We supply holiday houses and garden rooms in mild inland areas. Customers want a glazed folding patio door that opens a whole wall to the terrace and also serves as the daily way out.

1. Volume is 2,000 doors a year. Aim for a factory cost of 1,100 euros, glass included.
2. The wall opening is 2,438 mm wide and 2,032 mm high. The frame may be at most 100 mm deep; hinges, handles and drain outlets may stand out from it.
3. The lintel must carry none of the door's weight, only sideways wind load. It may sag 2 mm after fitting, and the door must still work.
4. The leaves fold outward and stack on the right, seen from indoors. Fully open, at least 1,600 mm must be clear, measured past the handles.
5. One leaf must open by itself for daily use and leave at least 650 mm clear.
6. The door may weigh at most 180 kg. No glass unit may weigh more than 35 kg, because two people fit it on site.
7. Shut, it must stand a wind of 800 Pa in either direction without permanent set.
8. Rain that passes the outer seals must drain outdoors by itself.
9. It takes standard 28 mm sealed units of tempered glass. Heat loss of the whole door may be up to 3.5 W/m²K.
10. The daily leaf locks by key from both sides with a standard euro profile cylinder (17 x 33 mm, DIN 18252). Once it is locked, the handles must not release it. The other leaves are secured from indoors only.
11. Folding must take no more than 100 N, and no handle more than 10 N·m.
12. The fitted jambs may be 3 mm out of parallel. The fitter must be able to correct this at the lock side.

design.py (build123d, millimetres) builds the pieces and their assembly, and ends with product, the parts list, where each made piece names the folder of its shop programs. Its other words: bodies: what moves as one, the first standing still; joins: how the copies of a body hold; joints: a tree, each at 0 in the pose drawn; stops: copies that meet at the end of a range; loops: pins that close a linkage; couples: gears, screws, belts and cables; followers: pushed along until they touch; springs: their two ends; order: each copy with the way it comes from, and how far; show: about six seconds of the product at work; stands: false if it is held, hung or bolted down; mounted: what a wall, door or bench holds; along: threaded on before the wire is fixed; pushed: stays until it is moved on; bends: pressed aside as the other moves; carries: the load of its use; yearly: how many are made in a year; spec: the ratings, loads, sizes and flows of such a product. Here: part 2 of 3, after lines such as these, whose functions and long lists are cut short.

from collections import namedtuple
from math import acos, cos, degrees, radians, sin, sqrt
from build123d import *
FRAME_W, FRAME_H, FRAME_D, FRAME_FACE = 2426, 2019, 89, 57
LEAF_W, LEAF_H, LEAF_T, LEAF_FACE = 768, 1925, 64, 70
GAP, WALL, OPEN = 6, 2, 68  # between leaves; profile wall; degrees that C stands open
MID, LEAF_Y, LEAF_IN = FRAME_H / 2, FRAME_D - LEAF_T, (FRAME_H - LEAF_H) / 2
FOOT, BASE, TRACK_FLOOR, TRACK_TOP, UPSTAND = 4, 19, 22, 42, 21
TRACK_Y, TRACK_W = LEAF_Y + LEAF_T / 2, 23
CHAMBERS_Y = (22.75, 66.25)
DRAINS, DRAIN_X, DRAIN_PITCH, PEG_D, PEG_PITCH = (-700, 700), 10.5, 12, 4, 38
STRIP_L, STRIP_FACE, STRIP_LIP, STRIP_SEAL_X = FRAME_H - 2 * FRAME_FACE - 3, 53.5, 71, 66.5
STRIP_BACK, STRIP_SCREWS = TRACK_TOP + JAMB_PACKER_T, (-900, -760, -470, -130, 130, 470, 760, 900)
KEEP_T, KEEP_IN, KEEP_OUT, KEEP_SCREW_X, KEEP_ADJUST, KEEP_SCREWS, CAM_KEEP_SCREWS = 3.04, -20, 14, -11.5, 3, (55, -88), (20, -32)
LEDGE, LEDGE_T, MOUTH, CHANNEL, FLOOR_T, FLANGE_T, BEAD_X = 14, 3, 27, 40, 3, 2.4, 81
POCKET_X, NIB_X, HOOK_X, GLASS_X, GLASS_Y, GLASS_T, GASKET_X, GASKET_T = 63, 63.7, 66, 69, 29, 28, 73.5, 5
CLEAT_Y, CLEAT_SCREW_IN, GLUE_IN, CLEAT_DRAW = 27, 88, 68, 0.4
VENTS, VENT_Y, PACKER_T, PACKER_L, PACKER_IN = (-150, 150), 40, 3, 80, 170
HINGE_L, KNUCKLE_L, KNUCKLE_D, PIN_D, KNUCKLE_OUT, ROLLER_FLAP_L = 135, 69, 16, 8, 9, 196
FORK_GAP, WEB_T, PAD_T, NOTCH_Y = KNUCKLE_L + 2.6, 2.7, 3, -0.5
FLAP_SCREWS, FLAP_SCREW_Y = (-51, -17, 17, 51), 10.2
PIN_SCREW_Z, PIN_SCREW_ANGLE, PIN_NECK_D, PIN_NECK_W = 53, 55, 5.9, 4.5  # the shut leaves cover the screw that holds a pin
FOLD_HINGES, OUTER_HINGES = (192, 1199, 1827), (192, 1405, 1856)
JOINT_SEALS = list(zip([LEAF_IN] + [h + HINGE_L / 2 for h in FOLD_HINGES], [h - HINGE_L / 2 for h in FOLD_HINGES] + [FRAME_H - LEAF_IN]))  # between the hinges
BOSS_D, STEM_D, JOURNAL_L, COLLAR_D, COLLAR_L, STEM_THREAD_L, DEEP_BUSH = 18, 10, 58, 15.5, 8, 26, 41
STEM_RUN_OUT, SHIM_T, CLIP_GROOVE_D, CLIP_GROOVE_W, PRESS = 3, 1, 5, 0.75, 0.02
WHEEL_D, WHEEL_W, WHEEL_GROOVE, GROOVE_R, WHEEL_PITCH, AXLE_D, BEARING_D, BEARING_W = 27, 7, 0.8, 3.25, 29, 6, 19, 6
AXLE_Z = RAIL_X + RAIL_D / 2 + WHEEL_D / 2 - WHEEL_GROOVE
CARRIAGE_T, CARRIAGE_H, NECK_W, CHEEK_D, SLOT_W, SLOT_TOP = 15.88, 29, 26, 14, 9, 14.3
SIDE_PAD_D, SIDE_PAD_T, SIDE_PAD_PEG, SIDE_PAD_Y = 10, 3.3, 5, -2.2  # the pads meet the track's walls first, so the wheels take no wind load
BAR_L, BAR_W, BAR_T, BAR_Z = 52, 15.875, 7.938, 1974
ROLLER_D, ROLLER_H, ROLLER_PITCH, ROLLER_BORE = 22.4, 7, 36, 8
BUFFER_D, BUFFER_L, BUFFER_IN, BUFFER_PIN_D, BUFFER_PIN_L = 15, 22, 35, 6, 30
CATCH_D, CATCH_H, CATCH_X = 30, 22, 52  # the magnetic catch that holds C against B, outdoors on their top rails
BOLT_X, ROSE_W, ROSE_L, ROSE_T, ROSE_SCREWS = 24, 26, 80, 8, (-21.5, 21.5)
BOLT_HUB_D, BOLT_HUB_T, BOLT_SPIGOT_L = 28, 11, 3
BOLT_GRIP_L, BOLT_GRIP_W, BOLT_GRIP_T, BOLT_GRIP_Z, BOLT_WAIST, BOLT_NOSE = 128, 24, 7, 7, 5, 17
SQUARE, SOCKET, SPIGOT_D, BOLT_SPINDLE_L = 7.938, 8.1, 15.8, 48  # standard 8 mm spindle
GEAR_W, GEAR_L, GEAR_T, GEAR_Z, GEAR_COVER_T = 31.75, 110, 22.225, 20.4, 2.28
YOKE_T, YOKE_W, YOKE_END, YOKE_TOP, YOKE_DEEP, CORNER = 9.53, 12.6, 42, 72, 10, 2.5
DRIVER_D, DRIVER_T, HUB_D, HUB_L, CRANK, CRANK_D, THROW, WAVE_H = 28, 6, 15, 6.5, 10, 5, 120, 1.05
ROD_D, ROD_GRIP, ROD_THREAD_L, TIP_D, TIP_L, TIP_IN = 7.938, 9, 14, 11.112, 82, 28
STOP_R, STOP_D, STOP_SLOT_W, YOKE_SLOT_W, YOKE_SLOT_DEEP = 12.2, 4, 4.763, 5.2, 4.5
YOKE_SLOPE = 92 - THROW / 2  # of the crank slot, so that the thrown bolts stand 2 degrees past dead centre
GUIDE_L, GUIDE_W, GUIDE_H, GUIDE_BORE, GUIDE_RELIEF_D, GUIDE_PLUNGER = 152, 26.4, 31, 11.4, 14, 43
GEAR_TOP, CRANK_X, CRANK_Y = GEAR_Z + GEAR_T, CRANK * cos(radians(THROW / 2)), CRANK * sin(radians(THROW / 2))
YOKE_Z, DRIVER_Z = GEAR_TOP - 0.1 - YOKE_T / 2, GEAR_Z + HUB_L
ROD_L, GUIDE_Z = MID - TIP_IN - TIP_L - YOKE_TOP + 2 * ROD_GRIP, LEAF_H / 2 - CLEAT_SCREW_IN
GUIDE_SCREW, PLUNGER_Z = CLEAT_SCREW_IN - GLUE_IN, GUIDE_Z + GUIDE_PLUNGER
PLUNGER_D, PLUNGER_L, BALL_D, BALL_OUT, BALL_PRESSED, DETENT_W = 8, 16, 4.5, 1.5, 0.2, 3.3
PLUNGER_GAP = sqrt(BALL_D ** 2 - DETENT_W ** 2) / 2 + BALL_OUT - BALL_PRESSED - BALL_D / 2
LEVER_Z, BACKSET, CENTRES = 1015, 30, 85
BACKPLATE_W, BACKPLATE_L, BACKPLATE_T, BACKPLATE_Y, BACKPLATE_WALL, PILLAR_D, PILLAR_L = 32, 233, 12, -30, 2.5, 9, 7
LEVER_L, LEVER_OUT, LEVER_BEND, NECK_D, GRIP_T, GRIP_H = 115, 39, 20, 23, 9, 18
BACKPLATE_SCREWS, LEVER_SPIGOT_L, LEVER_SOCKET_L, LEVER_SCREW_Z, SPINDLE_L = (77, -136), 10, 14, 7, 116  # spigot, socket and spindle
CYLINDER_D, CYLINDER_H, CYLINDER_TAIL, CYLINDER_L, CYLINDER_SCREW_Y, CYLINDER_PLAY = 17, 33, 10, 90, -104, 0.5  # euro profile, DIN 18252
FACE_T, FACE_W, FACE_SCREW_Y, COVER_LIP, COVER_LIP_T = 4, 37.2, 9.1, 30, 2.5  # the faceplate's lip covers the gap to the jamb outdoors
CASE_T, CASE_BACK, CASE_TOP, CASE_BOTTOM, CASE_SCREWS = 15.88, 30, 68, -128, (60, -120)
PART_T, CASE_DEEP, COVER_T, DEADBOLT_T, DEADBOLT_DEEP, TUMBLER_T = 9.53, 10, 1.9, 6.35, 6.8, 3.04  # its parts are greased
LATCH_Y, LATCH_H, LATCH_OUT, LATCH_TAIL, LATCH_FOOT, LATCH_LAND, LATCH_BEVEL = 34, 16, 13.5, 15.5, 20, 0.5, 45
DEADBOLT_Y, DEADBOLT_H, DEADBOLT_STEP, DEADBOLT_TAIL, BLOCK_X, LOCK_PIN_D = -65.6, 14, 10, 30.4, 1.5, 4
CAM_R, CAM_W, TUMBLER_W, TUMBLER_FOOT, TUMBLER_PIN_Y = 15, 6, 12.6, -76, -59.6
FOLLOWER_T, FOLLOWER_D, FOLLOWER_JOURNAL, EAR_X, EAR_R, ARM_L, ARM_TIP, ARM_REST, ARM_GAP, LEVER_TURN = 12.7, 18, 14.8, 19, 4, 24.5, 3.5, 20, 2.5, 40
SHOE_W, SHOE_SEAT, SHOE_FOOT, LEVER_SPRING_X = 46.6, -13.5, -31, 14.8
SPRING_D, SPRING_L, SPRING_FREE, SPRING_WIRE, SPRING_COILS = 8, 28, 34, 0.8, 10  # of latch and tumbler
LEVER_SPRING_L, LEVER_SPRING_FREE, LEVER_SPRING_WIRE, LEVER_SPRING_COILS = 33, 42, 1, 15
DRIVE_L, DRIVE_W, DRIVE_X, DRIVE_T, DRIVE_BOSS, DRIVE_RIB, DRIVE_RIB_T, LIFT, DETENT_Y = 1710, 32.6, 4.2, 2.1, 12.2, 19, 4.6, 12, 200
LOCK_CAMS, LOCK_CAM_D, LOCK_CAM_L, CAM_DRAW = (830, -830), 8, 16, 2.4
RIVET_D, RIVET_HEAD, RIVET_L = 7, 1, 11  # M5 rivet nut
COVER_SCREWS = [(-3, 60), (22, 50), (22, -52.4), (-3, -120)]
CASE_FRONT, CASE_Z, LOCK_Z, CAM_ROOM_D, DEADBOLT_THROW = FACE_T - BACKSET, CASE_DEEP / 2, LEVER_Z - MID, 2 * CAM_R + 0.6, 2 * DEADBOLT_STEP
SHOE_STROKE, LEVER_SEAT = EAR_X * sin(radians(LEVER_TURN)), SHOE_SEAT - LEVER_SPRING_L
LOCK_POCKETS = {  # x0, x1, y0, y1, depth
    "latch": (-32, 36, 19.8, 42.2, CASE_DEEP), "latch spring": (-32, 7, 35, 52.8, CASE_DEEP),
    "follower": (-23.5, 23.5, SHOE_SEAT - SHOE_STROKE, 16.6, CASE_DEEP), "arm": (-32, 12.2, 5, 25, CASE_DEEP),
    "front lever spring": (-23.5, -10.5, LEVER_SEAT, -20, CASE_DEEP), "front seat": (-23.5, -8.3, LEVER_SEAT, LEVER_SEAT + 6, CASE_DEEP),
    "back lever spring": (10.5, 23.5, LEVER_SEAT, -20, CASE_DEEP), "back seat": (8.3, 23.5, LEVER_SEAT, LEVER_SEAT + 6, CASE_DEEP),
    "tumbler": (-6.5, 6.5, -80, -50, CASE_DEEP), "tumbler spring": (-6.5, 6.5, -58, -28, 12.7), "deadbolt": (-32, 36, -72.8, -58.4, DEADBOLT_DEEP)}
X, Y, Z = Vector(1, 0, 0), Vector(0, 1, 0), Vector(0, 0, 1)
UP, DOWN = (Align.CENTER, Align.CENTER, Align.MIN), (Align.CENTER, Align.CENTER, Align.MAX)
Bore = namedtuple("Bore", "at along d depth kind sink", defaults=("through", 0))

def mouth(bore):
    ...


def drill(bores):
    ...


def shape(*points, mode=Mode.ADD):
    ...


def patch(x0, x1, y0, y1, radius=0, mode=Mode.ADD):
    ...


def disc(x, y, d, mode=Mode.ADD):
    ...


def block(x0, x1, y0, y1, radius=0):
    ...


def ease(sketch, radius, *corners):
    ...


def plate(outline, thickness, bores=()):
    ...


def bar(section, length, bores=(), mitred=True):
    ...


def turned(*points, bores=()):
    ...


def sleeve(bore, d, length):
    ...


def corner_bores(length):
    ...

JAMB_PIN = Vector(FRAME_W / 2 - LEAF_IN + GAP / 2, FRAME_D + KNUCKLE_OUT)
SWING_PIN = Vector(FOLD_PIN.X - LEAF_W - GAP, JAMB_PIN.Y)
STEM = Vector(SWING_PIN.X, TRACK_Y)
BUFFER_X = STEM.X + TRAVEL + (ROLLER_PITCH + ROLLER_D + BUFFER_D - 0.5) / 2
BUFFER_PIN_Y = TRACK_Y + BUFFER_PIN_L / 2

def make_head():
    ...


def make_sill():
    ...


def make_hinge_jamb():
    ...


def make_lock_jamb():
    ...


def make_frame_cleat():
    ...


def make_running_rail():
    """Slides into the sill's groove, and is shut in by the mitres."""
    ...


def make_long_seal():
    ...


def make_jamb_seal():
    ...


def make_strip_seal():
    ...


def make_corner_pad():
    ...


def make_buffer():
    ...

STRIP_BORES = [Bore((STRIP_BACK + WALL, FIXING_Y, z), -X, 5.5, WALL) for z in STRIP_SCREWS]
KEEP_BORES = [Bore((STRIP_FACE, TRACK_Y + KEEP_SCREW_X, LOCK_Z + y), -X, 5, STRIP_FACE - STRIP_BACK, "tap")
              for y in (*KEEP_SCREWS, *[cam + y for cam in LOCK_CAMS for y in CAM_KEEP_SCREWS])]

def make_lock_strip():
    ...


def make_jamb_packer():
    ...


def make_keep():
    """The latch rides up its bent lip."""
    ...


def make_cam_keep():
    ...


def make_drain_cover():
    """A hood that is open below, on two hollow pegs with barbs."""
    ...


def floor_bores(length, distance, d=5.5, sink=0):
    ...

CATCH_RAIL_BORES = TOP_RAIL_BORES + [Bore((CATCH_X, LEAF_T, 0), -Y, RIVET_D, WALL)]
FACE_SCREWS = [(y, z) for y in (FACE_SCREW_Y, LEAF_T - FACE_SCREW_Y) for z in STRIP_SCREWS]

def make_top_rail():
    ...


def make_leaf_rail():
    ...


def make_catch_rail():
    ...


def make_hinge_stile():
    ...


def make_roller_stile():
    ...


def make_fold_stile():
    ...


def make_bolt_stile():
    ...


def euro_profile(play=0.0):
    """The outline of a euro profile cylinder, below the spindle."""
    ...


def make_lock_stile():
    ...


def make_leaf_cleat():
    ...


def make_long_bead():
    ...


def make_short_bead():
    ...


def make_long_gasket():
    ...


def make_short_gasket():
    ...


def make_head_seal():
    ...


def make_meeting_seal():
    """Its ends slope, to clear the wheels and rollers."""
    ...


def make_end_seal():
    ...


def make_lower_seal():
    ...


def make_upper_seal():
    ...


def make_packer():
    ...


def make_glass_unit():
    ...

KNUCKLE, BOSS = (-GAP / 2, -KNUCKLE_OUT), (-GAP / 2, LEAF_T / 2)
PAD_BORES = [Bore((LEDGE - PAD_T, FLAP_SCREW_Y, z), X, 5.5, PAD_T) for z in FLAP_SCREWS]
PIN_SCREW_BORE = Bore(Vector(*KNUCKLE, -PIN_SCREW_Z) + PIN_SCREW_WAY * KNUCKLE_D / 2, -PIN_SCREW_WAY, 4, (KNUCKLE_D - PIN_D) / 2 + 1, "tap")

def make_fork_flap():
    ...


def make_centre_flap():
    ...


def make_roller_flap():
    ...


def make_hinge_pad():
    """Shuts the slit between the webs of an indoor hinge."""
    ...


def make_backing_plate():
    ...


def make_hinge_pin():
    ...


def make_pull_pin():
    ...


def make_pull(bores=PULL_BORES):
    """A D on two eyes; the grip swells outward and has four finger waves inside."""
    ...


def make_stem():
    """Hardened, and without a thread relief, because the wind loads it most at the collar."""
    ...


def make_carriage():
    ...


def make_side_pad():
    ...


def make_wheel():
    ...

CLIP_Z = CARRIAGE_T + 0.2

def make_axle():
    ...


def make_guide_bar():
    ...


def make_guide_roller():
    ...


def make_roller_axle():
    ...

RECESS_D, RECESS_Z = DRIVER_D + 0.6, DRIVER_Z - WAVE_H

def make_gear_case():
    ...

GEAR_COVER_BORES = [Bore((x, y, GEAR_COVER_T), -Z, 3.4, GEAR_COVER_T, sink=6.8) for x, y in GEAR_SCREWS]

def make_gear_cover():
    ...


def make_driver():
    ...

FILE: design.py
YOKE_BORES = [Bore((0, YOKE_TOP, YOKE_T / 2), -Y, 6, ROD_GRIP + 4, "blind tap")]

def yoke_outline():
    """A leg beside the other yoke's, and a head in line with the rod."""
    inner, outer, foot = 0.1, YOKE_W + 0.1, -5
    head = 4 * CRANK_Y - foot + 0.6
    with BuildSketch() as s:
        shape((inner, foot), (outer, foot), (outer, YOKE_END), (YOKE_W / 2, YOKE_END), (YOKE_W / 2, YOKE_TOP), (-YOKE_W / 2, YOKE_TOP), (-YOKE_W / 2, head), (inner, head))
        ease(s, CORNER + 0.5, (outer, YOKE_END))
    return s.face()


def make_yoke():
    with BuildPart() as yoke:
        add(plate(yoke_outline(), YOKE_T, YOKE_BORES))
        with Locations(Pos(CRANK_X, CRANK_Y) * Rot(0, 0, -YOKE_SLOPE)):
            Box(2 * YOKE_W, YOKE_SLOT_W, YOKE_SLOT_DEEP, align=UP, mode=Mode.SUBTRACT)
    return yoke.part


def make_bolt_rod():
    return turned((0, 0), (6, 0), (6, ROD_THREAD_L), (ROD_D, ROD_THREAD_L), (ROD_D, ROD_L - ROD_THREAD_L), (6, ROD_L - ROD_THREAD_L), (6, ROD_L), (0, ROD_L))


TIP_PROFILE = [(TIP_D - 6.6, TIP_L), (TIP_D, TIP_L - 8), (TIP_D, 0)]
TIP_BORES = [Bore((0, 0, 0), Z, 6, ROD_GRIP + 4, "blind tap")]
TIP_GROOVE_D, TIP_GROOVES = TIP_D - 2, [PLUNGER_Z - (MID - TIP_IN - TIP_L) + drawn - DETENT_W / 2 for drawn in (0, 2 * CRANK_Y)]


def make_bolt_tip():
    with BuildPart() as tip:
        add(turned((0, TIP_L), *TIP_PROFILE, (0, 0), bores=TIP_BORES))
        with Locations(*[(0, 0, z) for z in TIP_GROOVES]):
            add(sleeve(TIP_GROOVE_D, TIP_D + 1, DETENT_W), mode=Mode.SUBTRACT)
    return tip.part


def guide_section():
    with BuildSketch() as s:
        patch(CHANNEL - GUIDE_H, CHANNEL, (LEAF_T - GUIDE_W) / 2, (LEAF_T + GUIDE_W) / 2)
        disc(BOLT_X, YOKE_Z, GUIDE_BORE, Mode.SUBTRACT)
    return s.face()


GUIDE_BORES = [Bore((CHANNEL, CLEAT_Y, 0), -X, 5.5, GUIDE_H, sink=GUIDE_RELIEF_D)] + [b for end in (-1, 1) for b in (  # the countersink clears the cleat's screw
    Bore((CHANNEL - GUIDE_H, YOKE_Z, end * GUIDE_PLUNGER), X, PLUNGER_D, 11, "tap"), Bore((CHANNEL - GUIDE_H, CLEAT_Y, end * GUIDE_SCREW), X, 5.5, GUIDE_H))]


def make_bolt_guide():
    """Drilled for either end of the stile. Under wind its tail bears on the thick outdoor flange, so that it can't turn on its screw."""
    return bar(guide_section(), GUIDE_L, GUIDE_BORES, mitred=False)


ROSE_BORES = [Bore((0, y, ROSE_T), -Z, 5.5, ROSE_T, sink=11.3) for y in ROSE_SCREWS] + [Bore((0, 0, ROSE_T), -Z, SPIGOT_D + 0.2, ROSE_T)]


def make_rose(bores=ROSE_BORES):
    with BuildPart() as rose:
        with BuildSketch():
            SlotOverall(ROSE_L, ROSE_W, rotation=90)
        extrude(amount=ROSE_T, taper=5)
        fillet(rose.edges().group_by(Axis.Z)[-1], 2.5)
        drill(bores)
    return rose.part


BOLT_LEVER_BORES = [Bore((-BOLT_HUB_D / 2, 0, 4), X, 4, (BOLT_HUB_D - SQUARE) / 2, "tap")]


def socket(floor, depth):
    """The cored square of a lever, widening toward its mouth."""
    with BuildPart() as core:
        with BuildSketch(Plane.XY.offset(floor)):
            Rectangle(SOCKET, SOCKET)
        extrude(amount=depth, dir=-Z, taper=-0.6)
    return core.part


def make_bolt_lever(bores=BOLT_LEVER_BORES):
    with BuildPart() as lever:
        add(turned((0, -BOLT_SPIGOT_L), (SPIGOT_D, -BOLT_SPIGOT_L), (SPIGOT_D, 0), (BOLT_HUB_D - 0.6, 0), (BOLT_HUB_D, BOLT_GRIP_Z), (BOLT_HUB_D - 0.6, BOLT_HUB_T), (0, BOLT_HUB_T)))
        fillet(lever.edges().group_by(Axis.Z)[-1], 3)
        for y in range(4, BOLT_GRIP_L + 1, 4):  # waisted in the middle, rounded at the end
            nose = sqrt(1 - (max(0, y + BOLT_NOSE - 1 - BOLT_GRIP_L) / BOLT_NOSE) ** 2)
            with BuildSketch(Plane((0, -y, BOLT_GRIP_Z), Z, -Y)):
                Ellipse(sqrt(nose) * BOLT_GRIP_T / 2, nose * (BOLT_GRIP_W - BOLT_WAIST * sin(radians(180 * y / BOLT_GRIP_L)) ** 2) / 2)
        loft()
        add(socket(BOLT_HUB_T - 3, BOLT_SPIGOT_L + BOLT_HUB_T - 3), mode=Mode.SUBTRACT)
        drill(bores)
    return lever.part


SPINDLE_SECTION = block(-SQUARE / 2, SQUARE / 2, -SQUARE / 2, SQUARE / 2)


def make_bolt_spindle():
    return bar(SPINDLE_SECTION, BOLT_SPINDLE_L, mitred=False)


# ---- Lock

def lock_outline():
    opening = euro_profile(0.25)
    with BuildSketch() as s:
        patch(CASE_FRONT, CASE_BACK, CASE_BOTTOM, CASE_TOP)
        ease(s, 2, (CASE_BACK, CASE_TOP), (CASE_BACK, CASE_BOTTOM))
        add(opening, mode=Mode.SUBTRACT)
        patch(0, CYLINDER_TAIL / 2 + 2, CYLINDER_SCREW_Y - 3, -CENTRES, 1, Mode.SUBTRACT)  # room for the tip of the cylinder's screw
    return s.face()


LOCK_FACE_BORES = [Bore((x, y, CASE_Z), -Z, 4, 10, "blind tap") for x, y in COVER_SCREWS]
FOLLOWER_BORE = Bore((0, 0, -CASE_Z), -Z, FOLLOWER_JOURNAL + 0.2, CASE_T - CASE_DEEP, "ream")
LOCK_EDGE_BORES = [Bore((CASE_FRONT, y, 0), X, 5, 16, "blind tap") for y in CASE_SCREWS] + [Bore((CASE_FRONT, CYLINDER_SCREW_Y, 0), X, 5.5, -CASE_FRONT)]


def make_lock_case():
    outline = lock_outline()
    with BuildPart() as case:
        extrude(outline.moved(Pos(0, 0, CASE_Z)), CASE_T, dir=-Z)
        for *pocket, depth in LOCK_POCKETS.values():
            with BuildSketch(Plane.XY.offset(CASE_Z)):
                patch(*pocket, CORNER)
            extrude(amount=-depth, mode=Mode.SUBTRACT)
        with Locations((0, -CENTRES, 0)):
            Cylinder(CAM_ROOM_D / 2, CASE_DEEP, mode=Mode.SUBTRACT)
        drill([*LOCK_FACE_BORES, FOLLOWER_BORE, *LOCK_EDGE_BORES])
    return case.part


def lock_cover_outline():
    """The drive pin and the block pin reach through its slots; the straight one ends the deadbolt's throw."""
    outline = lock_outline()
    with BuildSketch() as s:
        add(outline)
        disc(0, 0, 13, Mode.SUBTRACT)
        with Locations(*COVER_SCREWS):
            Circle(4.6 / 2, mode=Mode.SUBTRACT)
        SlotArc(Edge.make_circle(EAR_X, start_angle=179 - LEVER_TURN, end_angle=181 + LEVER_TURN), LOCK_PIN_D + 0.8, mode=Mode.SUBTRACT)
        with Locations((BLOCK_X - DEADBOLT_STEP, DEADBOLT_Y)):
            SlotOverall(DEADBOLT_THROW + LOCK_PIN_D + 0.2, LOCK_PIN_D + 0.8, mode=Mode.SUBTRACT)
    return s.face()


def make_lock_cover():
    return plate(lock_cover_outline(), COVER_T)


def faceplate_section():
    """A channel for the drive bar, with a foot on each ledge of the stile, and the lip that overlaps the jamb."""
    side, foot, lips, outside = (LEAF_T - FACE_W) / 2, WALL + 0.3, DRIVE_X + DRIVE_T + 0.3, LEAF_T + 1
    with BuildSketch() as s:
        patch(0, LEDGE, side, side + WALL)
        patch(LEDGE - PAD_T, LEDGE, foot, side)
        patch(lips, lips + WALL, side, side + 6)
        mirror(about=Plane.XZ.offset(-LEAF_T / 2))
        patch(0, FACE_T, side, LEAF_T - side)
        patch(-0.3, LEDGE, LEAF_T - foot - COVER_LIP_T, LEAF_T - foot)
        patch(-0.3 - COVER_LIP_T, -0.3, LEAF_T - foot - COVER_LIP_T, outside)
        patch(-COVER_LIP, -0.3, outside, outside + COVER_LIP_T)
        ease(s, 1, (-COVER_LIP, outside + COVER_LIP_T), (-0.3, outside + COVER_LIP_T))
    return s.face()


FACE_BORES = [Bore((LEDGE - PAD_T, y, z), X, 4.5, PAD_T) for y, z in FACE_SCREWS]
CASE_BORES = [Bore((0, LEAF_T / 2, LOCK_Z + y), X, 5.5, FACE_T, sink=11.3) for y in (*CASE_SCREWS, CYLINDER_SCREW_Y)]

FACE_WINDOWS = [(-CASE_Z - 0.1, deep - CASE_Z + 0.1, y - h / 2 - 0.25, y + h / 2 + 0.25)
                for y, h, deep in ((LATCH_Y, LATCH_H, CASE_DEEP), (DEADBOLT_Y, DEADBOLT_H, DEADBOLT_DEEP))]

RELIEF_BORES = [Bore((0, LEAF_T / 2 + u, LOCK_Z + y), X, DETENT_W, FACE_T) for u, y in (  # the windows' corners, and the plunger's two seats
    *[(u, y) for window in FACE_WINDOWS for u in window[:2] for y in window[2:]], (0, DETENT_Y), (0, DETENT_Y - LIFT))]
CAM_SLOTS = [(-LOCK_CAM_D / 2 - 0.2, LOCK_CAM_D / 2 + 0.2, y - LIFT - LOCK_CAM_D / 2 - 0.1, y + LOCK_CAM_D / 2 + 0.1, LOCK_CAM_D / 2) for y in LOCK_CAMS]


def make_faceplate():
    with BuildPart() as face:
        add(bar(faceplate_section(), LEAF_H, FACE_BORES + CASE_BORES + RELIEF_BORES, mitred=False))
        with BuildSketch(Plane((0, LEAF_T / 2, LOCK_Z), Y, X)):
            for window in FACE_WINDOWS + CAM_SLOTS:
                patch(*window)
        extrude(amount=FACE_T, mode=Mode.SUBTRACT)
    return face.part


RIB_Y = LEAF_T / 2 - CASE_Z - COVER_T - 0.2  # the drive bar's rib runs beside the lock's cover
DRIVE_WINDOW = (RIB_Y - LEAF_T / 2, CASE_T - CASE_Z + 0.4, CASE_BOTTOM - 4, CASE_TOP + LIFT + 4, 3.5)
NOTCH_X, DRIVE_NOTCHES = BACKSET - EAR_X - LOCK_PIN_D / 2 - 1, [(middle - w / 2, middle + w / 2) for middle, w in (
    (LIFT / 2, 2 * SHOE_STROKE - LIFT + LOCK_PIN_D + 1),  # for the drive pin, which pushes in all but the first 2 degrees of its swing
    (DEADBOLT_Y + LIFT - 0.2, LOCK_PIN_D + 1.4))]  # for the block pin
DRIVE_BORES = [Bore((DRIVE_X, LEAF_T / 2, y), X, d, DRIVE_BOSS - DRIVE_X, "tap") for y, d in (*[(y, 6) for y in LOCK_CAMS], (DETENT_Y, PLUNGER_D))]


def drive_section():
    with BuildSketch() as s:
        patch(DRIVE_X, DRIVE_X + DRIVE_T, (LEAF_T - DRIVE_W) / 2, (LEAF_T + DRIVE_W) / 2)
        patch(DRIVE_X, DRIVE_BOSS, RIB_Y, LEAF_T / 2 + PLUNGER_D)
        patch(DRIVE_X, DRIVE_RIB, RIB_Y - DRIVE_RIB_T, RIB_Y)
    return s.face()


def make_drive_bar():
    with BuildPart() as drive:
        add(bar(drive_section(), DRIVE_L, DRIVE_BORES, mitred=False))
        with BuildSketch(Plane((DRIVE_X, LEAF_T / 2, 0), Y, X)):
            patch(*DRIVE_WINDOW)
        extrude(amount=DRIVE_RIB, mode=Mode.SUBTRACT)
        with BuildSketch(Plane((NOTCH_X, LEAF_T / 2, 0), Y, X)):
            for low, high in DRIVE_NOTCHES:
                patch(-DRIVE_W, 0, low, high)
        extrude(amount=DRIVE_RIB, mode=Mode.SUBTRACT)
    return drive.part


ARM_END = Vector(0, ARM_L).rotate(Axis.Z, ARM_REST)
LATCH_SEAT, LATCH_SPRING_Y = LOCK_POCKETS["latch spring"][1] - SPRING_L, LATCH_Y + (LATCH_H + SPRING_D) / 2 + 0.3
TUMBLER_SEAT = LOCK_POCKETS["tumbler spring"][3] - SPRING_L
LATCH_NOSE, TUMBLER_Z, DEADBOLT_Z = -BACKSET - LATCH_OUT, 0.05 - CASE_Z, CASE_Z - (DEADBOLT_DEEP + DEADBOLT_T) / 2
FOLLOWER_BORES = [Bore((-EAR_X, 0, PART_T), -Z, LOCK_PIN_D - PRESS, PART_T, "ream")]


def follower_outline():
    """The arm draws the latch; either ear presses the shoe down, and the front one carries the drive pin."""
    with BuildSketch() as s:
        Circle(FOLLOWER_D / 2)
        SlotCenterToCenter(2 * EAR_X, 2 * EAR_R)
        Rectangle(2 * ARM_TIP - 1, ARM_L, rotation=ARM_REST, align=(Align.CENTER, Align.MIN))
        disc(ARM_END.X, ARM_END.Y, 2 * ARM_TIP)
    return s.face()


def make_follower():
    with BuildPart() as follower:
        add(plate(follower_outline(), PART_T, FOLLOWER_BORES))
        Cylinder(FOLLOWER_JOURNAL / 2, FOLLOWER_T - PART_T, align=DOWN)
        Box(SOCKET, SOCKET, 2 * FOLLOWER_T, mode=Mode.SUBTRACT)
    return follower.part


def shoe_outline():
    """Two springs press it against both ears, which levels the levers; its bridge ends their stroke either way."""
    skirt = LEVER_SPRING_X + SPRING_D / 2 + 0.3
    with BuildSketch() as s:
        patch(-SHOE_W / 2, SHOE_W / 2, SHOE_FOOT, -EAR_R, 1)
        Circle(FOLLOWER_D / 2 + 0.3, mode=Mode.SUBTRACT)
        patch(-skirt, skirt, SHOE_FOOT, SHOE_SEAT, mode=Mode.SUBTRACT)
    return s.face()


def make_spring_shoe():
    return plate(shoe_outline(), PART_T)


def latch_outline():
    """The follower's arm bears on the foot of its tail, and swings clear under its head."""
    low, high, foot = LATCH_Y - LATCH_H / 2, LATCH_Y + LATCH_H / 2, ARM_END.X + ARM_TIP + ARM_GAP
    with BuildSketch() as s:
        patch(LATCH_NOSE, LATCH_TAIL, low, high)
        patch(foot, LATCH_TAIL, LATCH_FOOT, high)
        patch(CASE_FRONT, LATCH_SEAT, high, high + SPRING_D)
        patch(CASE_FRONT, foot, 0, ARM_L + ARM_TIP + 0.5, 1, Mode.SUBTRACT)
    return s.face()


def make_latch():
    with BuildPart() as latch:
        add(plate(latch_outline(), PART_T))
        split(bisect_by=Plane((LATCH_NOSE, 0, LATCH_LAND), z_dir=Z.rotate(Axis.Y, -LATCH_BEVEL)), keep=Keep.BOTTOM)
    return latch.part


def deadbolt_outline():
    low, high = DEADBOLT_Y - DEADBOLT_H / 2, DEADBOLT_Y + DEADBOLT_H / 2
    reach = sqrt(CAM_R ** 2 - (low + CENTRES) ** 2)
    with BuildSketch() as s:
        patch(-BACKSET, DEADBOLT_TAIL, low, high, 1)
        for x in (0, DEADBOLT_STEP):  # a notch for each turn of the cam
            patch(x + DEADBOLT_STEP - reach, x + reach, low - 1, CAM_R + 0.4 - CENTRES, 0.6, Mode.SUBTRACT)
        for x in (0, DEADBOLT_STEP, DEADBOLT_THROW):  # the tumbler's notches
            patch(x - 2.4, x + 2.4, TUMBLER_PIN_Y - LOCK_PIN_D / 2, high + 1, 0.6, Mode.SUBTRACT)
    return s.face()


DEADBOLT_BORES = [Bore((BLOCK_X, DEADBOLT_Y, DEADBOLT_T), -Z, LOCK_PIN_D, DEADBOLT_T)]


def make_deadbolt():
    return plate(deadbolt_outline(), DEADBOLT_T, DEADBOLT_BORES)


TUMBLER_BORES = [Bore((0, TUMBLER_PIN_Y, TUMBLER_T), -Z, LOCK_PIN_D - PRESS, TUMBLER_T, "ream")]


def tumbler_outline():
    with BuildSketch() as s:
        patch(-TUMBLER_W / 2, TUMBLER_W / 2, TUMBLER_FOOT, TUMBLER_SEAT, 0.5)
        patch(-2.5, 2.5, TUMBLER_SEAT - 1, TUMBLER_SEAT + 6, 0.5)  # a tongue centres the spring
    return s.face()


def make_tumbler():
    return plate(tumbler_outline(), TUMBLER_T, TUMBLER_BORES)


def make_lock_spring():
    return sleeve(SPRING_D - 2 * SPRING_WIRE, SPRING_D, SPRING_L)


def make_lever_spring():
    return sleeve(SPRING_D - 2 * LEVER_SPRING_WIRE, SPRING_D, LEVER_SPRING_L)


def make_spindle():
    return bar(SPINDLE_SECTION, SPINDLE_L, mitred=False)


BUSH_BORE = Bore((0, 0, BACKPLATE_T), -Z, 18, BACKPLATE_T, "ream")
INNER_PLATE_BORES = [BUSH_BORE] + [Bore((0, y, BACKPLATE_T), -Z, 5.5, BACKPLATE_T + PILLAR_L, sink=11.3) for y in BACKPLATE_SCREWS]
OUTER_PLATE_BORES = [BUSH_BORE] + [Bore((0, y, -PILLAR_L), Z, 5, 14, "blind tap") for y in BACKPLATE_SCREWS]


def backplate(bores):
    """A shell with a boss for the lever's bush and two pillars that enter the stile."""
    wall, opening = BACKPLATE_WALL, euro_profile(0.3)
    with BuildPart() as shell:
        with BuildSketch(), Locations((0, BACKPLATE_Y)):
            RectangleRounded(BACKPLATE_W, BACKPLATE_L, 9)
        extrude(amount=BACKPLATE_T, taper=3)
        fillet(shell.edges().group_by(Axis.Z)[-1], 3)
        with BuildSketch(), Locations((0, BACKPLATE_Y)):
            RectangleRounded(BACKPLATE_W - 2 * wall, BACKPLATE_L - 2 * wall, 9 - wall)
        extrude(amount=BACKPLATE_T - wall, taper=3, mode=Mode.SUBTRACT)
        fillet(shell.edges().filter_by_position(Axis.Z, BACKPLATE_T - wall - 0.01, BACKPLATE_T - wall + 0.01), 1)
        Cone(11.2, 11.7, BACKPLATE_T - wall, align=UP)
        with BuildSketch(Plane.XY.offset(BACKPLATE_T - wall)):
            Rectangle(BACKPLATE_W - wall - 1, 14)
        extrude(amount=wall - BACKPLATE_T, taper=2)
        Cone(BUSH_BORE.d / 2 - 0.3, BUSH_BORE.d / 2 - 0.9, BACKPLATE_T, align=UP, mode=Mode.SUBTRACT)
        with Locations(*[(0, y, -PILLAR_L) for y in BACKPLATE_SCREWS]):
            Cone(PILLAR_D / 2 - 0.2, PILLAR_D / 2 + 0.4, PILLAR_L + BACKPLATE_T - wall, align=UP)
        extrude(opening, BACKPLATE_T, dir=Z, mode=Mode.SUBTRACT)
        drill(bores)
    return shell.part


def make_inner_backplate():
    return backplate(INNER_PLATE_BORES)


def make_outer_backplate():
    return backplate(OUTER_PLATE_BORES)


LEVER_BORES = [Bore((-NECK_D / 2, 0, LEVER_SCREW_Z), X, 4, (NECK_D - SQUARE) / 2, "tap")]


def make_door_lever(bores=LEVER_BORES):
    """A round neck that flattens through the bend into a bowed grip."""
    with BuildPart() as lever:
        with BuildLine(Plane.XZ) as path:
            Line((0, 0), (0, LEVER_OUT - LEVER_BEND))
            bend = RadiusArc((0, LEVER_OUT - LEVER_BEND), (LEVER_BEND, LEVER_OUT), LEVER_BEND)
            TangentArc(bend @ 1, (LEVER_L + 2, LEVER_OUT - 3), tangent=bend % 1)
        spine = path.wire()
        for k in range(21):
            neck = cos(radians(min(90, 11 * k))) ** 2
            with BuildSketch(Plane(spine @ (k / 20), Y, spine % (k / 20))):
                Ellipse((GRIP_H + (NECK_D - GRIP_H) * (neck + 1 - k / 20) / 2) / 2, (GRIP_T + (NECK_D - GRIP_T) * neck) / 2)
        loft()
        Cylinder(LEVER_L, 4 * LEVER_OUT, mode=Mode.INTERSECT)
        Cylinder(SPIGOT_D / 2, LEVER_SPIGOT_L, align=DOWN)
        add(socket(LEVER_SOCKET_L, LEVER_SPIGOT_L + LEVER_SOCKET_L), mode=Mode.SUBTRACT)
        drill(bores)
    return lever.part


# ---- Bought parts
# Screws, set screws, cams, plungers, catches and the ends of the bolt rods go in with thread lock

def make_cylinder_body():
    outline = euro_profile()
    with BuildPart() as body:
        extrude(outline, CYLINDER_L / 2, both=True)
        with Locations((0, -CENTRES, 0)):
            Cylinder(6.55, CYLINDER_L, mode=Mode.SUBTRACT)
            Cylinder(CAM_R + 0.3, 8.4, mode=Mode.SUBTRACT)
        drill([Bore((-CYLINDER_TAIL / 2, CYLINDER_SCREW_Y, 0), X, 5, CYLINDER_TAIL)])
    return body.part


def make_cylinder_plug():
    with BuildPart() as plug:
        Cylinder(6.5, CYLINDER_L)
        with BuildSketch():
            Circle(CYLINDER_D / 2 - 0.2)
            with Locations((0, -CAM_R / 2)):
                SlotOverall(CAM_R, CAM_W, rotation=90)
        extrude(amount=4, both=True)
        with Locations((0, 0, CYLINDER_L / 2), (0, 0, -CYLINDER_L / 2)):
            Box(2.3, 8.1, 2 * 25, mode=Mode.SUBTRACT)
    return plug.part


def make_key():
    with BuildPart() as key:
        with BuildSketch(Plane.YZ):
            patch(-4, 4, -24.9, 0)
            patch(-5, 5, 0, 11)
            patch(-13, 13, 10, 26, 2.5)
        extrude(amount=1.1, both=True)
    return key.part


def screw(d, length, head, key):
    with BuildPart() as piece:
        add(turned((0, -length), (0.8 * d, -length), (d, 0.1 * d - length), *head, (0, head[-1][1])))
        with BuildSketch(Plane.XY.offset(head[-1][1])):
            RegularPolygon(key / 2, 6, major_radius=False)
        extrude(amount=-0.4 * d, mode=Mode.SUBTRACT)
    return piece.part


def button_screw(d, length):
    return screw(d, length, [(d, 0), (1.9 * d, 0), (1.9 * d, 0.08 * d), (1.5 * d, 0.35 * d), (0.8 * d, 0.55 * d)], 0.6 * d)


def sunk_screw(d, length):
    return screw(d, length, [(d, -0.62 * d), (2.24 * d, 0)], 0.6 * d)


def set_screw(length):
    return screw(4, length, [(4, 0)], 2)


def make_faceplate_screw():
    return turned((0, -13), (0.8, -13), (4.2, -9.6), (4.2, 0), (8, 0), (8, 2), (5.2, 3.5), (0, 3.5))


def make_lock_cam():
    """A shoulder screw; its head goes behind the keep."""
    return screw(6, 11, [(6, -2.6), (4.6, -2.6), (4.6, 0), (LOCK_CAM_D, 0), (LOCK_CAM_D, LOCK_CAM_L), (13, LOCK_CAM_L), (13, LOCK_CAM_L + 5), (12, LOCK_CAM_L + 5.5)], 4)


def make_plunger_body():
    with BuildPart() as body:
        add(turned((0, -PLUNGER_L), (PLUNGER_D - 1.2, -PLUNGER_L), (PLUNGER_D, 0.6 - PLUNGER_L), (PLUNGER_D, -0.6), (PLUNGER_D - 1.2, 0),
                   (BALL_D - 0.06, 0), (BALL_D - 0.06, -0.3), (BALL_D + 0.1, -0.3), (BALL_D + 0.1, -10), (0, -10)))
        with Locations((0, 0, -PLUNGER_L)):
            Box(PLUNGER_D, 1.2, 1.5, align=UP, mode=Mode.SUBTRACT)
    return body.part


def make_plunger_ball():
    with BuildPart() as ball, Locations((0, 0, BALL_OUT - BALL_D / 2)):
        Sphere(BALL_D / 2)
    return ball.part


def dowel(d, length):
    return turned((0, 0), (0.8 * d, 0), (d, 0.1 * d), (d, length - 0.1 * d), (0.8 * d, length), (0, length))


def flanged_bush(bore, length, flange):
    return turned((bore, 1 - length), (bore + 2, 1 - length), (bore + 2, 0), (flange, 0), (flange, 1), (bore + 1.1, 1), (bore, 0.45))


def make_stem_nut():
    with BuildPart() as nut:
        with BuildSketch():
            RegularPolygon(8, 6, major_radius=False)
            Circle(STEM_D / 2, mode=Mode.SUBTRACT)
        extrude(amount=5)
    return nut.part


def make_wave_washer():
    """Two lie nested. At their working height they stand 0.2 into the driver, which they press up against the yokes."""
    wave = (1 - 0.25) / 2
    rims = [Edge.make_spline([(r * cos(radians(a)), r * sin(radians(a)), wave + wave * cos(radians(3 * a))) for a in range(0, 360, 10)], periodic=True) for r in (7.65, 9.3)]
    return plate(Face.make_surface_from_curves(*rims), 0.25)


def make_catch_nut():
    return turned((5, -RIVET_L), (RIVET_D, -RIVET_L), (RIVET_D, 0), (10, 0), (10, RIVET_HEAD), (5, RIVET_HEAD))


def make_axle_clip():
    with BuildSketch() as s:
        Circle(11 / 2)
        Circle(CLIP_GROOVE_D / 2, mode=Mode.SUBTRACT)
        patch(-2.05, 2.05, 0, 6, mode=Mode.SUBTRACT)
    return plate(s.face(), 0.7)


def spring_pin(d, length):
    with BuildPart() as piece:
        add(sleeve(0.6 * d, d, length))
        Box(d, 0.7, length, align=(Align.MIN, Align.CENTER, Align.MIN), mode=Mode.SUBTRACT)
    return piece.part


def make_catch():
    """Either half; its base goes over the head of a rivet nut."""
    return turned((0, -10), (5, -10), (5, RIVET_HEAD), (10.4, RIVET_HEAD), (10.4, 0), (CATCH_D, 0), (CATCH_D, CATCH_H), (0, CATCH_H))


# ---- Places

def edges(middle, w, h):
    """Left, top, right and bottom bar of a mitred rectangle."""
    return [middle * Rot(0, 90 * k, 0) * Pos(-(w, h)[k % 2] / 2, 0, 0) for k in range(4)]


def corner(edge, length, inset, y):
    """The cleat at a bar's -z end."""
    return edge * Plane((inset, y, inset - length / 2), Z, Y).location


def about(point, angle):
    return Pos(point) * Rot(0, 0, angle) * Pos(-point)


def hinge(edge, height, outdoors=False):
    up = edge.z_axis.direction.Z
    return edge * Pos(0, 0, up * (height - MID)) * (OUTDOORS if outdoors else Pos())


OUTDOORS = Pos(0, LEAF_T, 0) * Rot(180, 0, 0)
FRAME = edges(Pos(0, 0, MID), FRAME_W, FRAME_H)
LEAVES = [Pos(JAMB_PIN.X - (k + 0.5) * (LEAF_W + GAP), LEAF_Y, MID) for k in range(3)]
LEAVES[2] = about(SWING_PIN, -OPEN) * LEAVES[2]
A, B, C = SIDES = [edges(leaf, LEAF_W, LEAF_H) for leaf in LEAVES]
LEFT, TOP, RIGHT, BOTTOM = range(4)
STILES, RAILS = [e for leaf in SIDES for e in leaf[::2]], [e for leaf in SIDES for e in leaf[1::2]]
JAMB = LEAVES[0] * Pos(LEAF_W / 2 + GAP, 0, 0)
FORKS = [hinge(A[RIGHT], h, True) for h in OUTER_HINGES] + [hinge(A[LEFT], h) for h in FOLD_HINGES] + [hinge(C[RIGHT], h, True) for h in OUTER_HINGES]
MIDDLES = [hinge(JAMB, h, True) for h in OUTER_HINGES] + [hinge(B[RIGHT], h) for h in FOLD_HINGES] + [hinge(B[LEFT], OUTER_HINGES[k], True) for k in (1, 0, 2)]
FLAPS = FORKS + MIDDLES
MEETINGS = [A[LEFT] * OUTDOORS, B[RIGHT] * OUTDOORS, B[LEFT], C[RIGHT]]
JOINTS = [[hinge(edge, (foot + top) / 2) for edge in (A[LEFT], B[RIGHT])] for foot, top in JOINT_SEALS]
CATCHES = [leaf[TOP] * mouth(CATCH_RAIL_BORES[-1]) for leaf in (B, C)]
PACKED = [((BOTTOM, -1), (RIGHT, 1), (TOP, -1), (LEFT, 1)), ((BOTTOM, 1), (LEFT, -1), (TOP, 1), (RIGHT, -1)), ((BOTTOM, -1), (RIGHT, 1), (TOP, -1), (LEFT, 1))]
FLAP_ENDS = [Pos(STEM.X, STEM.Y, OUTER_HINGES[0] - ROLLER_FLAP_L / 2), Pos(STEM.X, STEM.Y, OUTER_HINGES[2] + ROLLER_FLAP_L / 2) * Rot(180, 0, 0)]
AXLES = [Pos(STEM.X + side * WHEEL_PITCH / 2, STEM.Y, AXLE_Z) * Rot(-90, 0, 0) for side in (-1, 1)]
ROLLERS = [Pos(STEM.X + side * ROLLER_PITCH / 2, STEM.Y, BAR_Z + BAR_T) for side in (-1, 1)]
BUFFER = Plane((BUFFER_X, BUFFER_PIN_Y, FRAME_H - BUFFER_IN), X, -Y).location

KEEP = FRAME[LEFT] * Plane((STRIP_FACE, TRACK_Y, LOCK_Z), Y, X).location
GEAR = A[LEFT] * Plane((BOLT_X, 0, 0), -X, Y).location
ROSE = GEAR * Rot(0, 180, 0)
YOKES = [GEAR * Rot(0, 0, a) for a in (0, 180)]
LOCK = C[LEFT] * Plane((BACKSET, LEAF_T / 2, LOCK_Z), X, -Y).location
DRIVE = C[LEFT] * Pos(0, 0, LOCK_Z)
FACES = [LOCK * Rot(0, a, 0) * Pos(0, 0, LEAF_T / 2) for a in (0, 180)]
LEVERS = [LOCK * Rot(a, 0, 0) * Pos(0, 0, LEAF_T / 2 + BACKPLATE_T + 1.2) for a in (0, 180)]
PLUG = LOCK * Pos(0, -CENTRES, 0)
SPRINGS = [LOCK * Plane(at, z_dir=way).location for at, way in (((LATCH_SEAT, LATCH_SPRING_Y, 0), X), ((0, TUMBLER_SEAT, TUMBLER_Z + TUMBLER_T / 2), Y))]
LEVER_SPRINGS = [LOCK * Plane((side * LEVER_SPRING_X, SHOE_SEAT, 0), z_dir=-Y).location for side in (-1, 1)]
PLUNGERS = [A[LEFT] * Plane((BOLT_X - TIP_D / 2 - PLUNGER_GAP, YOKE_Z, end * PLUNGER_Z), z_dir=X).location for end in (1, -1)] + [
    DRIVE * Plane((FACE_T + PLUNGER_GAP, LEAF_T / 2, DETENT_Y), z_dir=-X).location]

if __name__ == "__main__":
    frame_cleat, leaf_cleat, leaf_rail, hinge_stile, packer, glass = make_frame_cleat(), make_leaf_cleat(), make_leaf_rail(), make_hinge_stile(), make_packer(), make_glass_unit()
    long_seal, long_bead, short_bead, long_gasket, short_gasket = make_long_seal(), make_long_bead(), make_short_bead(), make_long_gasket(), make_short_gasket()
    meeting_seal, drain_cover, fork_flap, centre_flap, roller_flap = make_meeting_seal(), make_drain_cover(), make_fork_flap(), make_centre_flap(), make_roller_flap()
    backing_plate, hinge_pin, stem, wheel, roller, roller_axle = make_backing_plate(), make_hinge_pin(), make_stem(), make_wheel(), make_guide_roller(), make_roller_axle()
    yoke, rod, tip, guide, lever, spring, key, nut = make_yoke(), make_bolt_rod(), make_bolt_tip(), make_bolt_guide(), make_door_lever(), make_lock_spring(), make_key(), make_stem_nut()
    frame_screw, hinge_screw, cover_screw, guide_screw = button_screw(5, 12), button_screw(5, 16), button_screw(4, 8), button_screw(5, 45)
    cleat_screw, gear_screw, rose_screw, lock_screw, plate_screw = sunk_screw(5, 12), sunk_screw(3, 8), sunk_screw(5, 40), sunk_screw(5, 16), sunk_screw(5, 80)
    jamb_packer, face_screw = make_jamb_packer(), make_faceplate_screw()
    pin_screw, hub_screw, lever_screw, axle, crank_pin = set_screw(4), set_screw(10), set_screw(6), make_axle(), dowel(CRANK_D, 10)
    hinge_bush, stem_bush, lever_bush = flanged_bush(8, 10, 15), flanged_bush(10, 15, 18), flanged_bush(16, 12, 24)
    deep_bush, spacer, inner_ring, outer_ring = sleeve(10, 12, 15), sleeve(5.3, 10, GEAR_Z - FLANGE_T), sleeve(AXLE_D, 10.2, BEARING_W), sleeve(10.7, BEARING_D, BEARING_W)
    outer_gasket = Pos(0, 2 * GLASS_Y + GLASS_T, 0) * Rot(180, 0, 0)
    upright = Pos(0, 0, YOKE_Z) * Rot(-90, 0, 0)
    assembly = Compound(children=[
        FRAME[BOTTOM] * make_sill(),  # Sill-1
        FRAME[TOP] * make_head(),  # Head-1
        FRAME[LEFT] * make_lock_jamb(),  # Lock jamb-1
        FRAME[RIGHT] * make_hinge_jamb(),  # Hinge jamb-1
        *[corner(e, (FRAME_H, FRAME_W)[k % 2], FOOT + WALL, y) * frame_cleat for k, e in enumerate(FRAME) for y in CHAMBERS_Y],  # Frame cleat
        *[e * mouth(b) * frame_screw for k, e in enumerate(FRAME) for b in corner_bores((FRAME_H, FRAME_W)[k % 2])],  # Frame screw
        FRAME[BOTTOM] * make_running_rail(),  # Running rail-1
        *[FRAME[k] * long_seal for k in (BOTTOM, TOP)],  # Long seal
        FRAME[RIGHT] * make_jamb_seal(),  # Jamb seal-1
        FRAME[TOP] * Pos(LEAF_IN - GAP, FRAME_D, 0) * Rot(0, 0, 180) * make_head_seal(),  # Head seal-1
        *[FRAME[LEFT] * Pos(0, 0, z) * jamb_packer for z in STRIP_SCREWS],  # Jamb packer
        FRAME[LEFT] * make_lock_strip(),  # Lock strip-1
        FRAME[LEFT] * make_strip_seal(),  # Strip seal-1
        *[FRAME[k] * Pos(0, 0, end * (FRAME_W / 2 - STRIP_SEAL_X)) * make_corner_pad() for k, end in ((BOTTOM, 1), (TOP, -1))],  # Corner pad
        *[FRAME[LEFT] * mouth(b) * frame_screw for b in STRIP_BORES],  # Strip screw
        KEEP * make_keep(),  # Keep-1
        *[KEEP * Pos(0, y, 0) * make_cam_keep() for y in LOCK_CAMS],  # Cam keep
        *[FRAME[LEFT] * mouth(b) * Pos(0, 0, KEEP_T) * frame_screw for b in KEEP_BORES],  # Keep screw
        *[Plane((x, FRAME_D, DRAIN_X), -X, Y).location * drain_cover for x in DRAINS],  # Drain cover
        BUFFER * Pos(0, 0, (BUFFER_PIN_L - BUFFER_L) / 2) * make_buffer(),  # Buffer-1
        BUFFER * spring_pin(BUFFER_PIN_D, BUFFER_PIN_L),  # Buffer pin-1
        A[LEFT] * make_bolt_stile(),  # Bolt stile-1
        B[RIGHT] * make_fold_stile(),  # Fold stile-1
        B[LEFT] * make_roller_stile(),  # Roller stile-1
        C[LEFT] * make_lock_stile(),  # Lock stile-1
        *[leaf[RIGHT] * hinge_stile for leaf in (A, C)],  # Hinge stile
        *[leaf[BOTTOM] * leaf_rail for leaf in SIDES],  # Leaf rail
        A[TOP] * make_top_rail(),  # Top rail-1
        *[leaf[TOP] * make_catch_rail() for leaf in (B, C)],  # Catch rail
        *[corner(e, (LEAF_H, LEAF_W)[k % 2], CHANNEL + FLOOR_T, LEAF_T / 2) * leaf_cleat for leaf in SIDES for k, e in enumerate(leaf)],  # Leaf cleat
        *[e * mouth(b) * Pos(0, 0, CLEAT_DRAW - 0.05) * cleat_screw for leaf in SIDES for k, e in enumerate(leaf) for b in floor_bores((LEAF_H, LEAF_W)[k % 2], CLEAT_SCREW_IN - CLEAT_DRAW)],  # Cleat screw
        *[leaf * glass for leaf in LEAVES],  # Glass unit
        *[leaf[k] * Pos(x, 0, end * ((LEAF_H, LEAF_W)[k % 2] / 2 - PACKER_IN)) * packer for x in (0, PACKER_T) for leaf, row in zip(SIDES, PACKED) for k, end in row],  # Packer
        *[e * side * long_gasket for side in (outer_gasket, Pos()) for e in STILES],  # Long gasket
        *[e * side * short_gasket for side in (outer_gasket, Pos()) for e in RAILS],  # Short gasket
        *[e * long_bead for e in STILES],  # Long bead
        *[e * short_bead for e in RAILS],  # Short bead
        *[e * meeting_seal for e in MEETINGS],  # Meeting seal
        *[e * make_end_seal() for e in JOINTS[0] + JOINTS[3]],  # End seal
        *[e * make_lower_seal() for e in JOINTS[1]],  # Lower seal
        *[e * make_upper_seal() for e in JOINTS[2]],  # Upper seal
        *[f * make_hinge_pad() for f in FORKS[3:6]],  # Hinge pad
        *[c * make_catch_nut() for c in CATCHES],  # Catch nut
        CATCHES[0] * make_catch(),  # Catch magnet-1
        CATCHES[1] * make_catch(),  # Catch keeper-1
        *[f * fork_flap for f in FORKS],  # Fork flap
        *[f * centre_flap for f in MIDDLES[:7]],  # Centre flap
        *[f * roller_flap for f in MIDDLES[7:]],  # Roller flap
        *[f * Pos(LEDGE + LEDGE_T, FLAP_SCREW_Y, 0) * backing_plate for f in FORKS + MIDDLES[3:]],  # Backing plate
        *[f * mouth(b) * hinge_screw for f in FLAPS for b in PAD_BORES],  # Hinge screw
        *[f * Pos(*KNUCKLE) * Rot(a, 0, 0) * Pos(0, 0, KNUCKLE_L / 2) * hinge_bush for f in MIDDLES for a in (0, 180)],  # Hinge bush
        *[f * Pos(*KNUCKLE) * hinge_pin for f in FORKS[:4] + FORKS[5:]],  # Hinge pin
        FORKS[4] * Pos(*KNUCKLE) * make_pull_pin(),  # Pull pin-1
        *[f * mouth(PIN_SCREW_BORE) * Pos(0, 0, (PIN_NECK_D - KNUCKLE_D) / 2 + 4) * pin_screw for f in FORKS],  # Pin screw
        FORKS[4] * Pos(*KNUCKLE) * make_pull(),  # Pull-1
        *[f * Rot(180, 0, 0) * stem_bush for f in FLAP_ENDS],  # Stem bush
        *[f * Pos(0, 0, DEEP_BUSH) * deep_bush for f in FLAP_ENDS],  # Deep bush
        *[f * Pos(0, 0, -1) * stem for f in FLAP_ENDS],  # Stem
        *[Pos(STEM.X, STEM.Y, z) * nut for z in (AXLE_Z + CARRIAGE_H, BAR_Z - 5)],  # Stem nut
        Pos(STEM.X, STEM.Y + CARRIAGE_T / 2, AXLE_Z) * Rot(90, 0, 0) * make_carriage(),  # Carriage-1
        *[Pos(STEM.X, STEM.Y, AXLE_Z + SIDE_PAD_Y) * Rot(a, 0, 0) * Pos(0, 0, CARRIAGE_T / 2) * make_side_pad() for a in (90, -90)],  # Side pad
        *[a * wheel for a in AXLES],  # Wheel
        *[a * Pos(0, 0, -CARRIAGE_T / 2) * axle for a in AXLES],  # Axle
        *[a * Pos(0, 0, CLIP_Z - CARRIAGE_T / 2) * make_axle_clip() for a in AXLES],  # Axle clip
        *[a * Pos(0, 0, z) * sleeve(AXLE_D, 10, SHIM_T) for a in AXLES for z in (-BEARING_W / 2 - SHIM_T, BEARING_W / 2)],  # Shim
        *[a * Pos(0, 0, -BEARING_W / 2) * inner_ring for a in AXLES],  # Inner ring
        *[a * Pos(0, 0, -BEARING_W / 2) * outer_ring for a in AXLES],  # Outer ring
        Pos(STEM.X, STEM.Y, BAR_Z) * Rot(0, -90, 0) * make_guide_bar(),  # Guide bar-1
        *[r * Pos(0, 0, 0.1) * roller for r in ROLLERS],  # Guide roller
        *[r * roller_axle for r in ROLLERS],  # Roller axle
        GEAR * make_gear_case(),  # Gear case-1
        GEAR * Pos(0, 0, GEAR_TOP) * make_gear_cover(),  # Gear cover-1
        *[GEAR * Pos(0, 0, GEAR_TOP) * mouth(b) * gear_screw for b in GEAR_COVER_BORES],  # Gear screw
        *[GEAR * Pos(0, 0, RECESS_Z + z) * make_wave_washer() for z in (0, 0.25)],  # Wave washer
        GEAR * Pos(0, STOP_R, GEAR_Z) * dowel(STOP_D, 12),  # Stop pin-1
        GEAR * Pos(0, 0, DRIVER_Z) * make_driver(),  # Driver-1
        *[y * Pos(CRANK_X, CRANK_Y, DRIVER_Z) * crank_pin for y in YOKES],  # Crank pin
        *[y * Pos(0, 0, YOKE_Z - YOKE_T / 2) * yoke for y in YOKES],  # Yoke
        *[y * Pos(0, YOKE_TOP - ROD_GRIP, 0) * upright * rod for y in YOKES],  # Bolt rod
        *[y * Pos(0, MID - TIP_IN - TIP_L, 0) * upright * tip for y in YOKES],  # Bolt tip
        *[A[LEFT] * Pos(0, 0, end * GUIDE_Z) * guide for end in (1, -1)],  # Bolt guide
        *[A[LEFT] * mouth(b) * Pos(0, 0, GUIDE_H) * guide_screw for b in floor_bores(LEAF_H, GLUE_IN)],  # Guide screw
        *[p * make_plunger_body() for p in PLUNGERS],  # Plunger body
        *[p * Pos(0, 0, -BALL_PRESSED) * make_plunger_ball() for p in PLUNGERS],  # Plunger ball
        *[GEAR * Pos(0, y, FLANGE_T) * spacer for y in ROSE_SCREWS],  # Spacer
        ROSE * make_rose(),  # Rose-1
        *[ROSE * mouth(b) * rose_screw for b in ROSE_BORES[:2]],  # Rose screw
        ROSE * Pos(0, 0, ROSE_T) * make_bolt_lever(),  # Bolt lever-1
        ROSE * Pos(0, 0, ROSE_T + BOLT_HUB_T - 3.5 - BOLT_SPINDLE_L / 2) * make_bolt_spindle(),  # Bolt spindle-1
        *[GEAR * Pos(SQUARE / 2 + 10, 0, z) * Rot(0, 90, 0) * hub_screw for z in (DRIVER_Z + DRIVER_T / 2, -ROSE_T - 4)],  # Hub screw
        LOCK * make_lock_case(),  # Lock case-1
        LOCK * Pos(0, 0, CASE_Z) * make_lock_cover(),  # Lock cover-1
        *[LOCK * Pos(0, 0, COVER_T) * mouth(b) * cover_screw for b in LOCK_FACE_BORES],  # Cover screw
        C[LEFT] * make_faceplate(),  # Faceplate-1
        *[C[LEFT] * mouth(b) * face_screw for b in FACE_BORES],  # Faceplate screw

        *[C[LEFT] * mouth(b) * lock_screw for b in CASE_BORES[:2]],  # Lock screw
        C[LEFT] * mouth(CASE_BORES[2]) * sunk_screw(5, 35),  # Cylinder screw-1
        DRIVE * make_drive_bar(),  # Drive bar-1
        *[DRIVE * mouth(b) * make_lock_cam() for b in DRIVE_BORES[:2]],  # Lock cam
        LOCK * Pos(0, 0, -PART_T / 2) * make_follower(),  # Follower-1
        LOCK * Pos(-EAR_X, 0, -PART_T / 2) * dowel(LOCK_PIN_D, 16),  # Drive pin-1
        LOCK * Pos(0, 0, -PART_T / 2) * make_spring_shoe(),  # Spring shoe-1
        *[s * make_lever_spring() for s in LEVER_SPRINGS],  # Lever spring
        LOCK * Pos(0, 0, -PART_T / 2) * make_latch(),  # Latch-1
        LOCK * Pos(0, 0, DEADBOLT_Z) * make_deadbolt(),  # Deadbolt-1
        LOCK * Pos(BLOCK_X, DEADBOLT_Y, DEADBOLT_Z) * spring_pin(LOCK_PIN_D, 12),  # Block pin-1
        LOCK * Pos(0, 0, TUMBLER_Z) * make_tumbler(),  # Tumbler-1
        LOCK * Pos(0, TUMBLER_PIN_Y, TUMBLER_Z) * dowel(LOCK_PIN_D, 8),  # Tumbler pin-1
        *[s * spring for s in SPRINGS],  # Lock spring
        LOCK * make_spindle(),  # Spindle-1
        FACES[0] * make_inner_backplate(),  # Inner backplate-1
        FACES[1] * make_outer_backplate(),  # Outer backplate-1
        *[LOCK * Pos(0, y, PILLAR_L - LEAF_T / 2) * sleeve(5.3, 8, LEAF_T - 2 * PILLAR_L) for y in BACKPLATE_SCREWS],  # Backplate spacer
        *[FACES[0] * mouth(b) * plate_screw for b in INNER_PLATE_BORES[1:]],  # Backplate screw
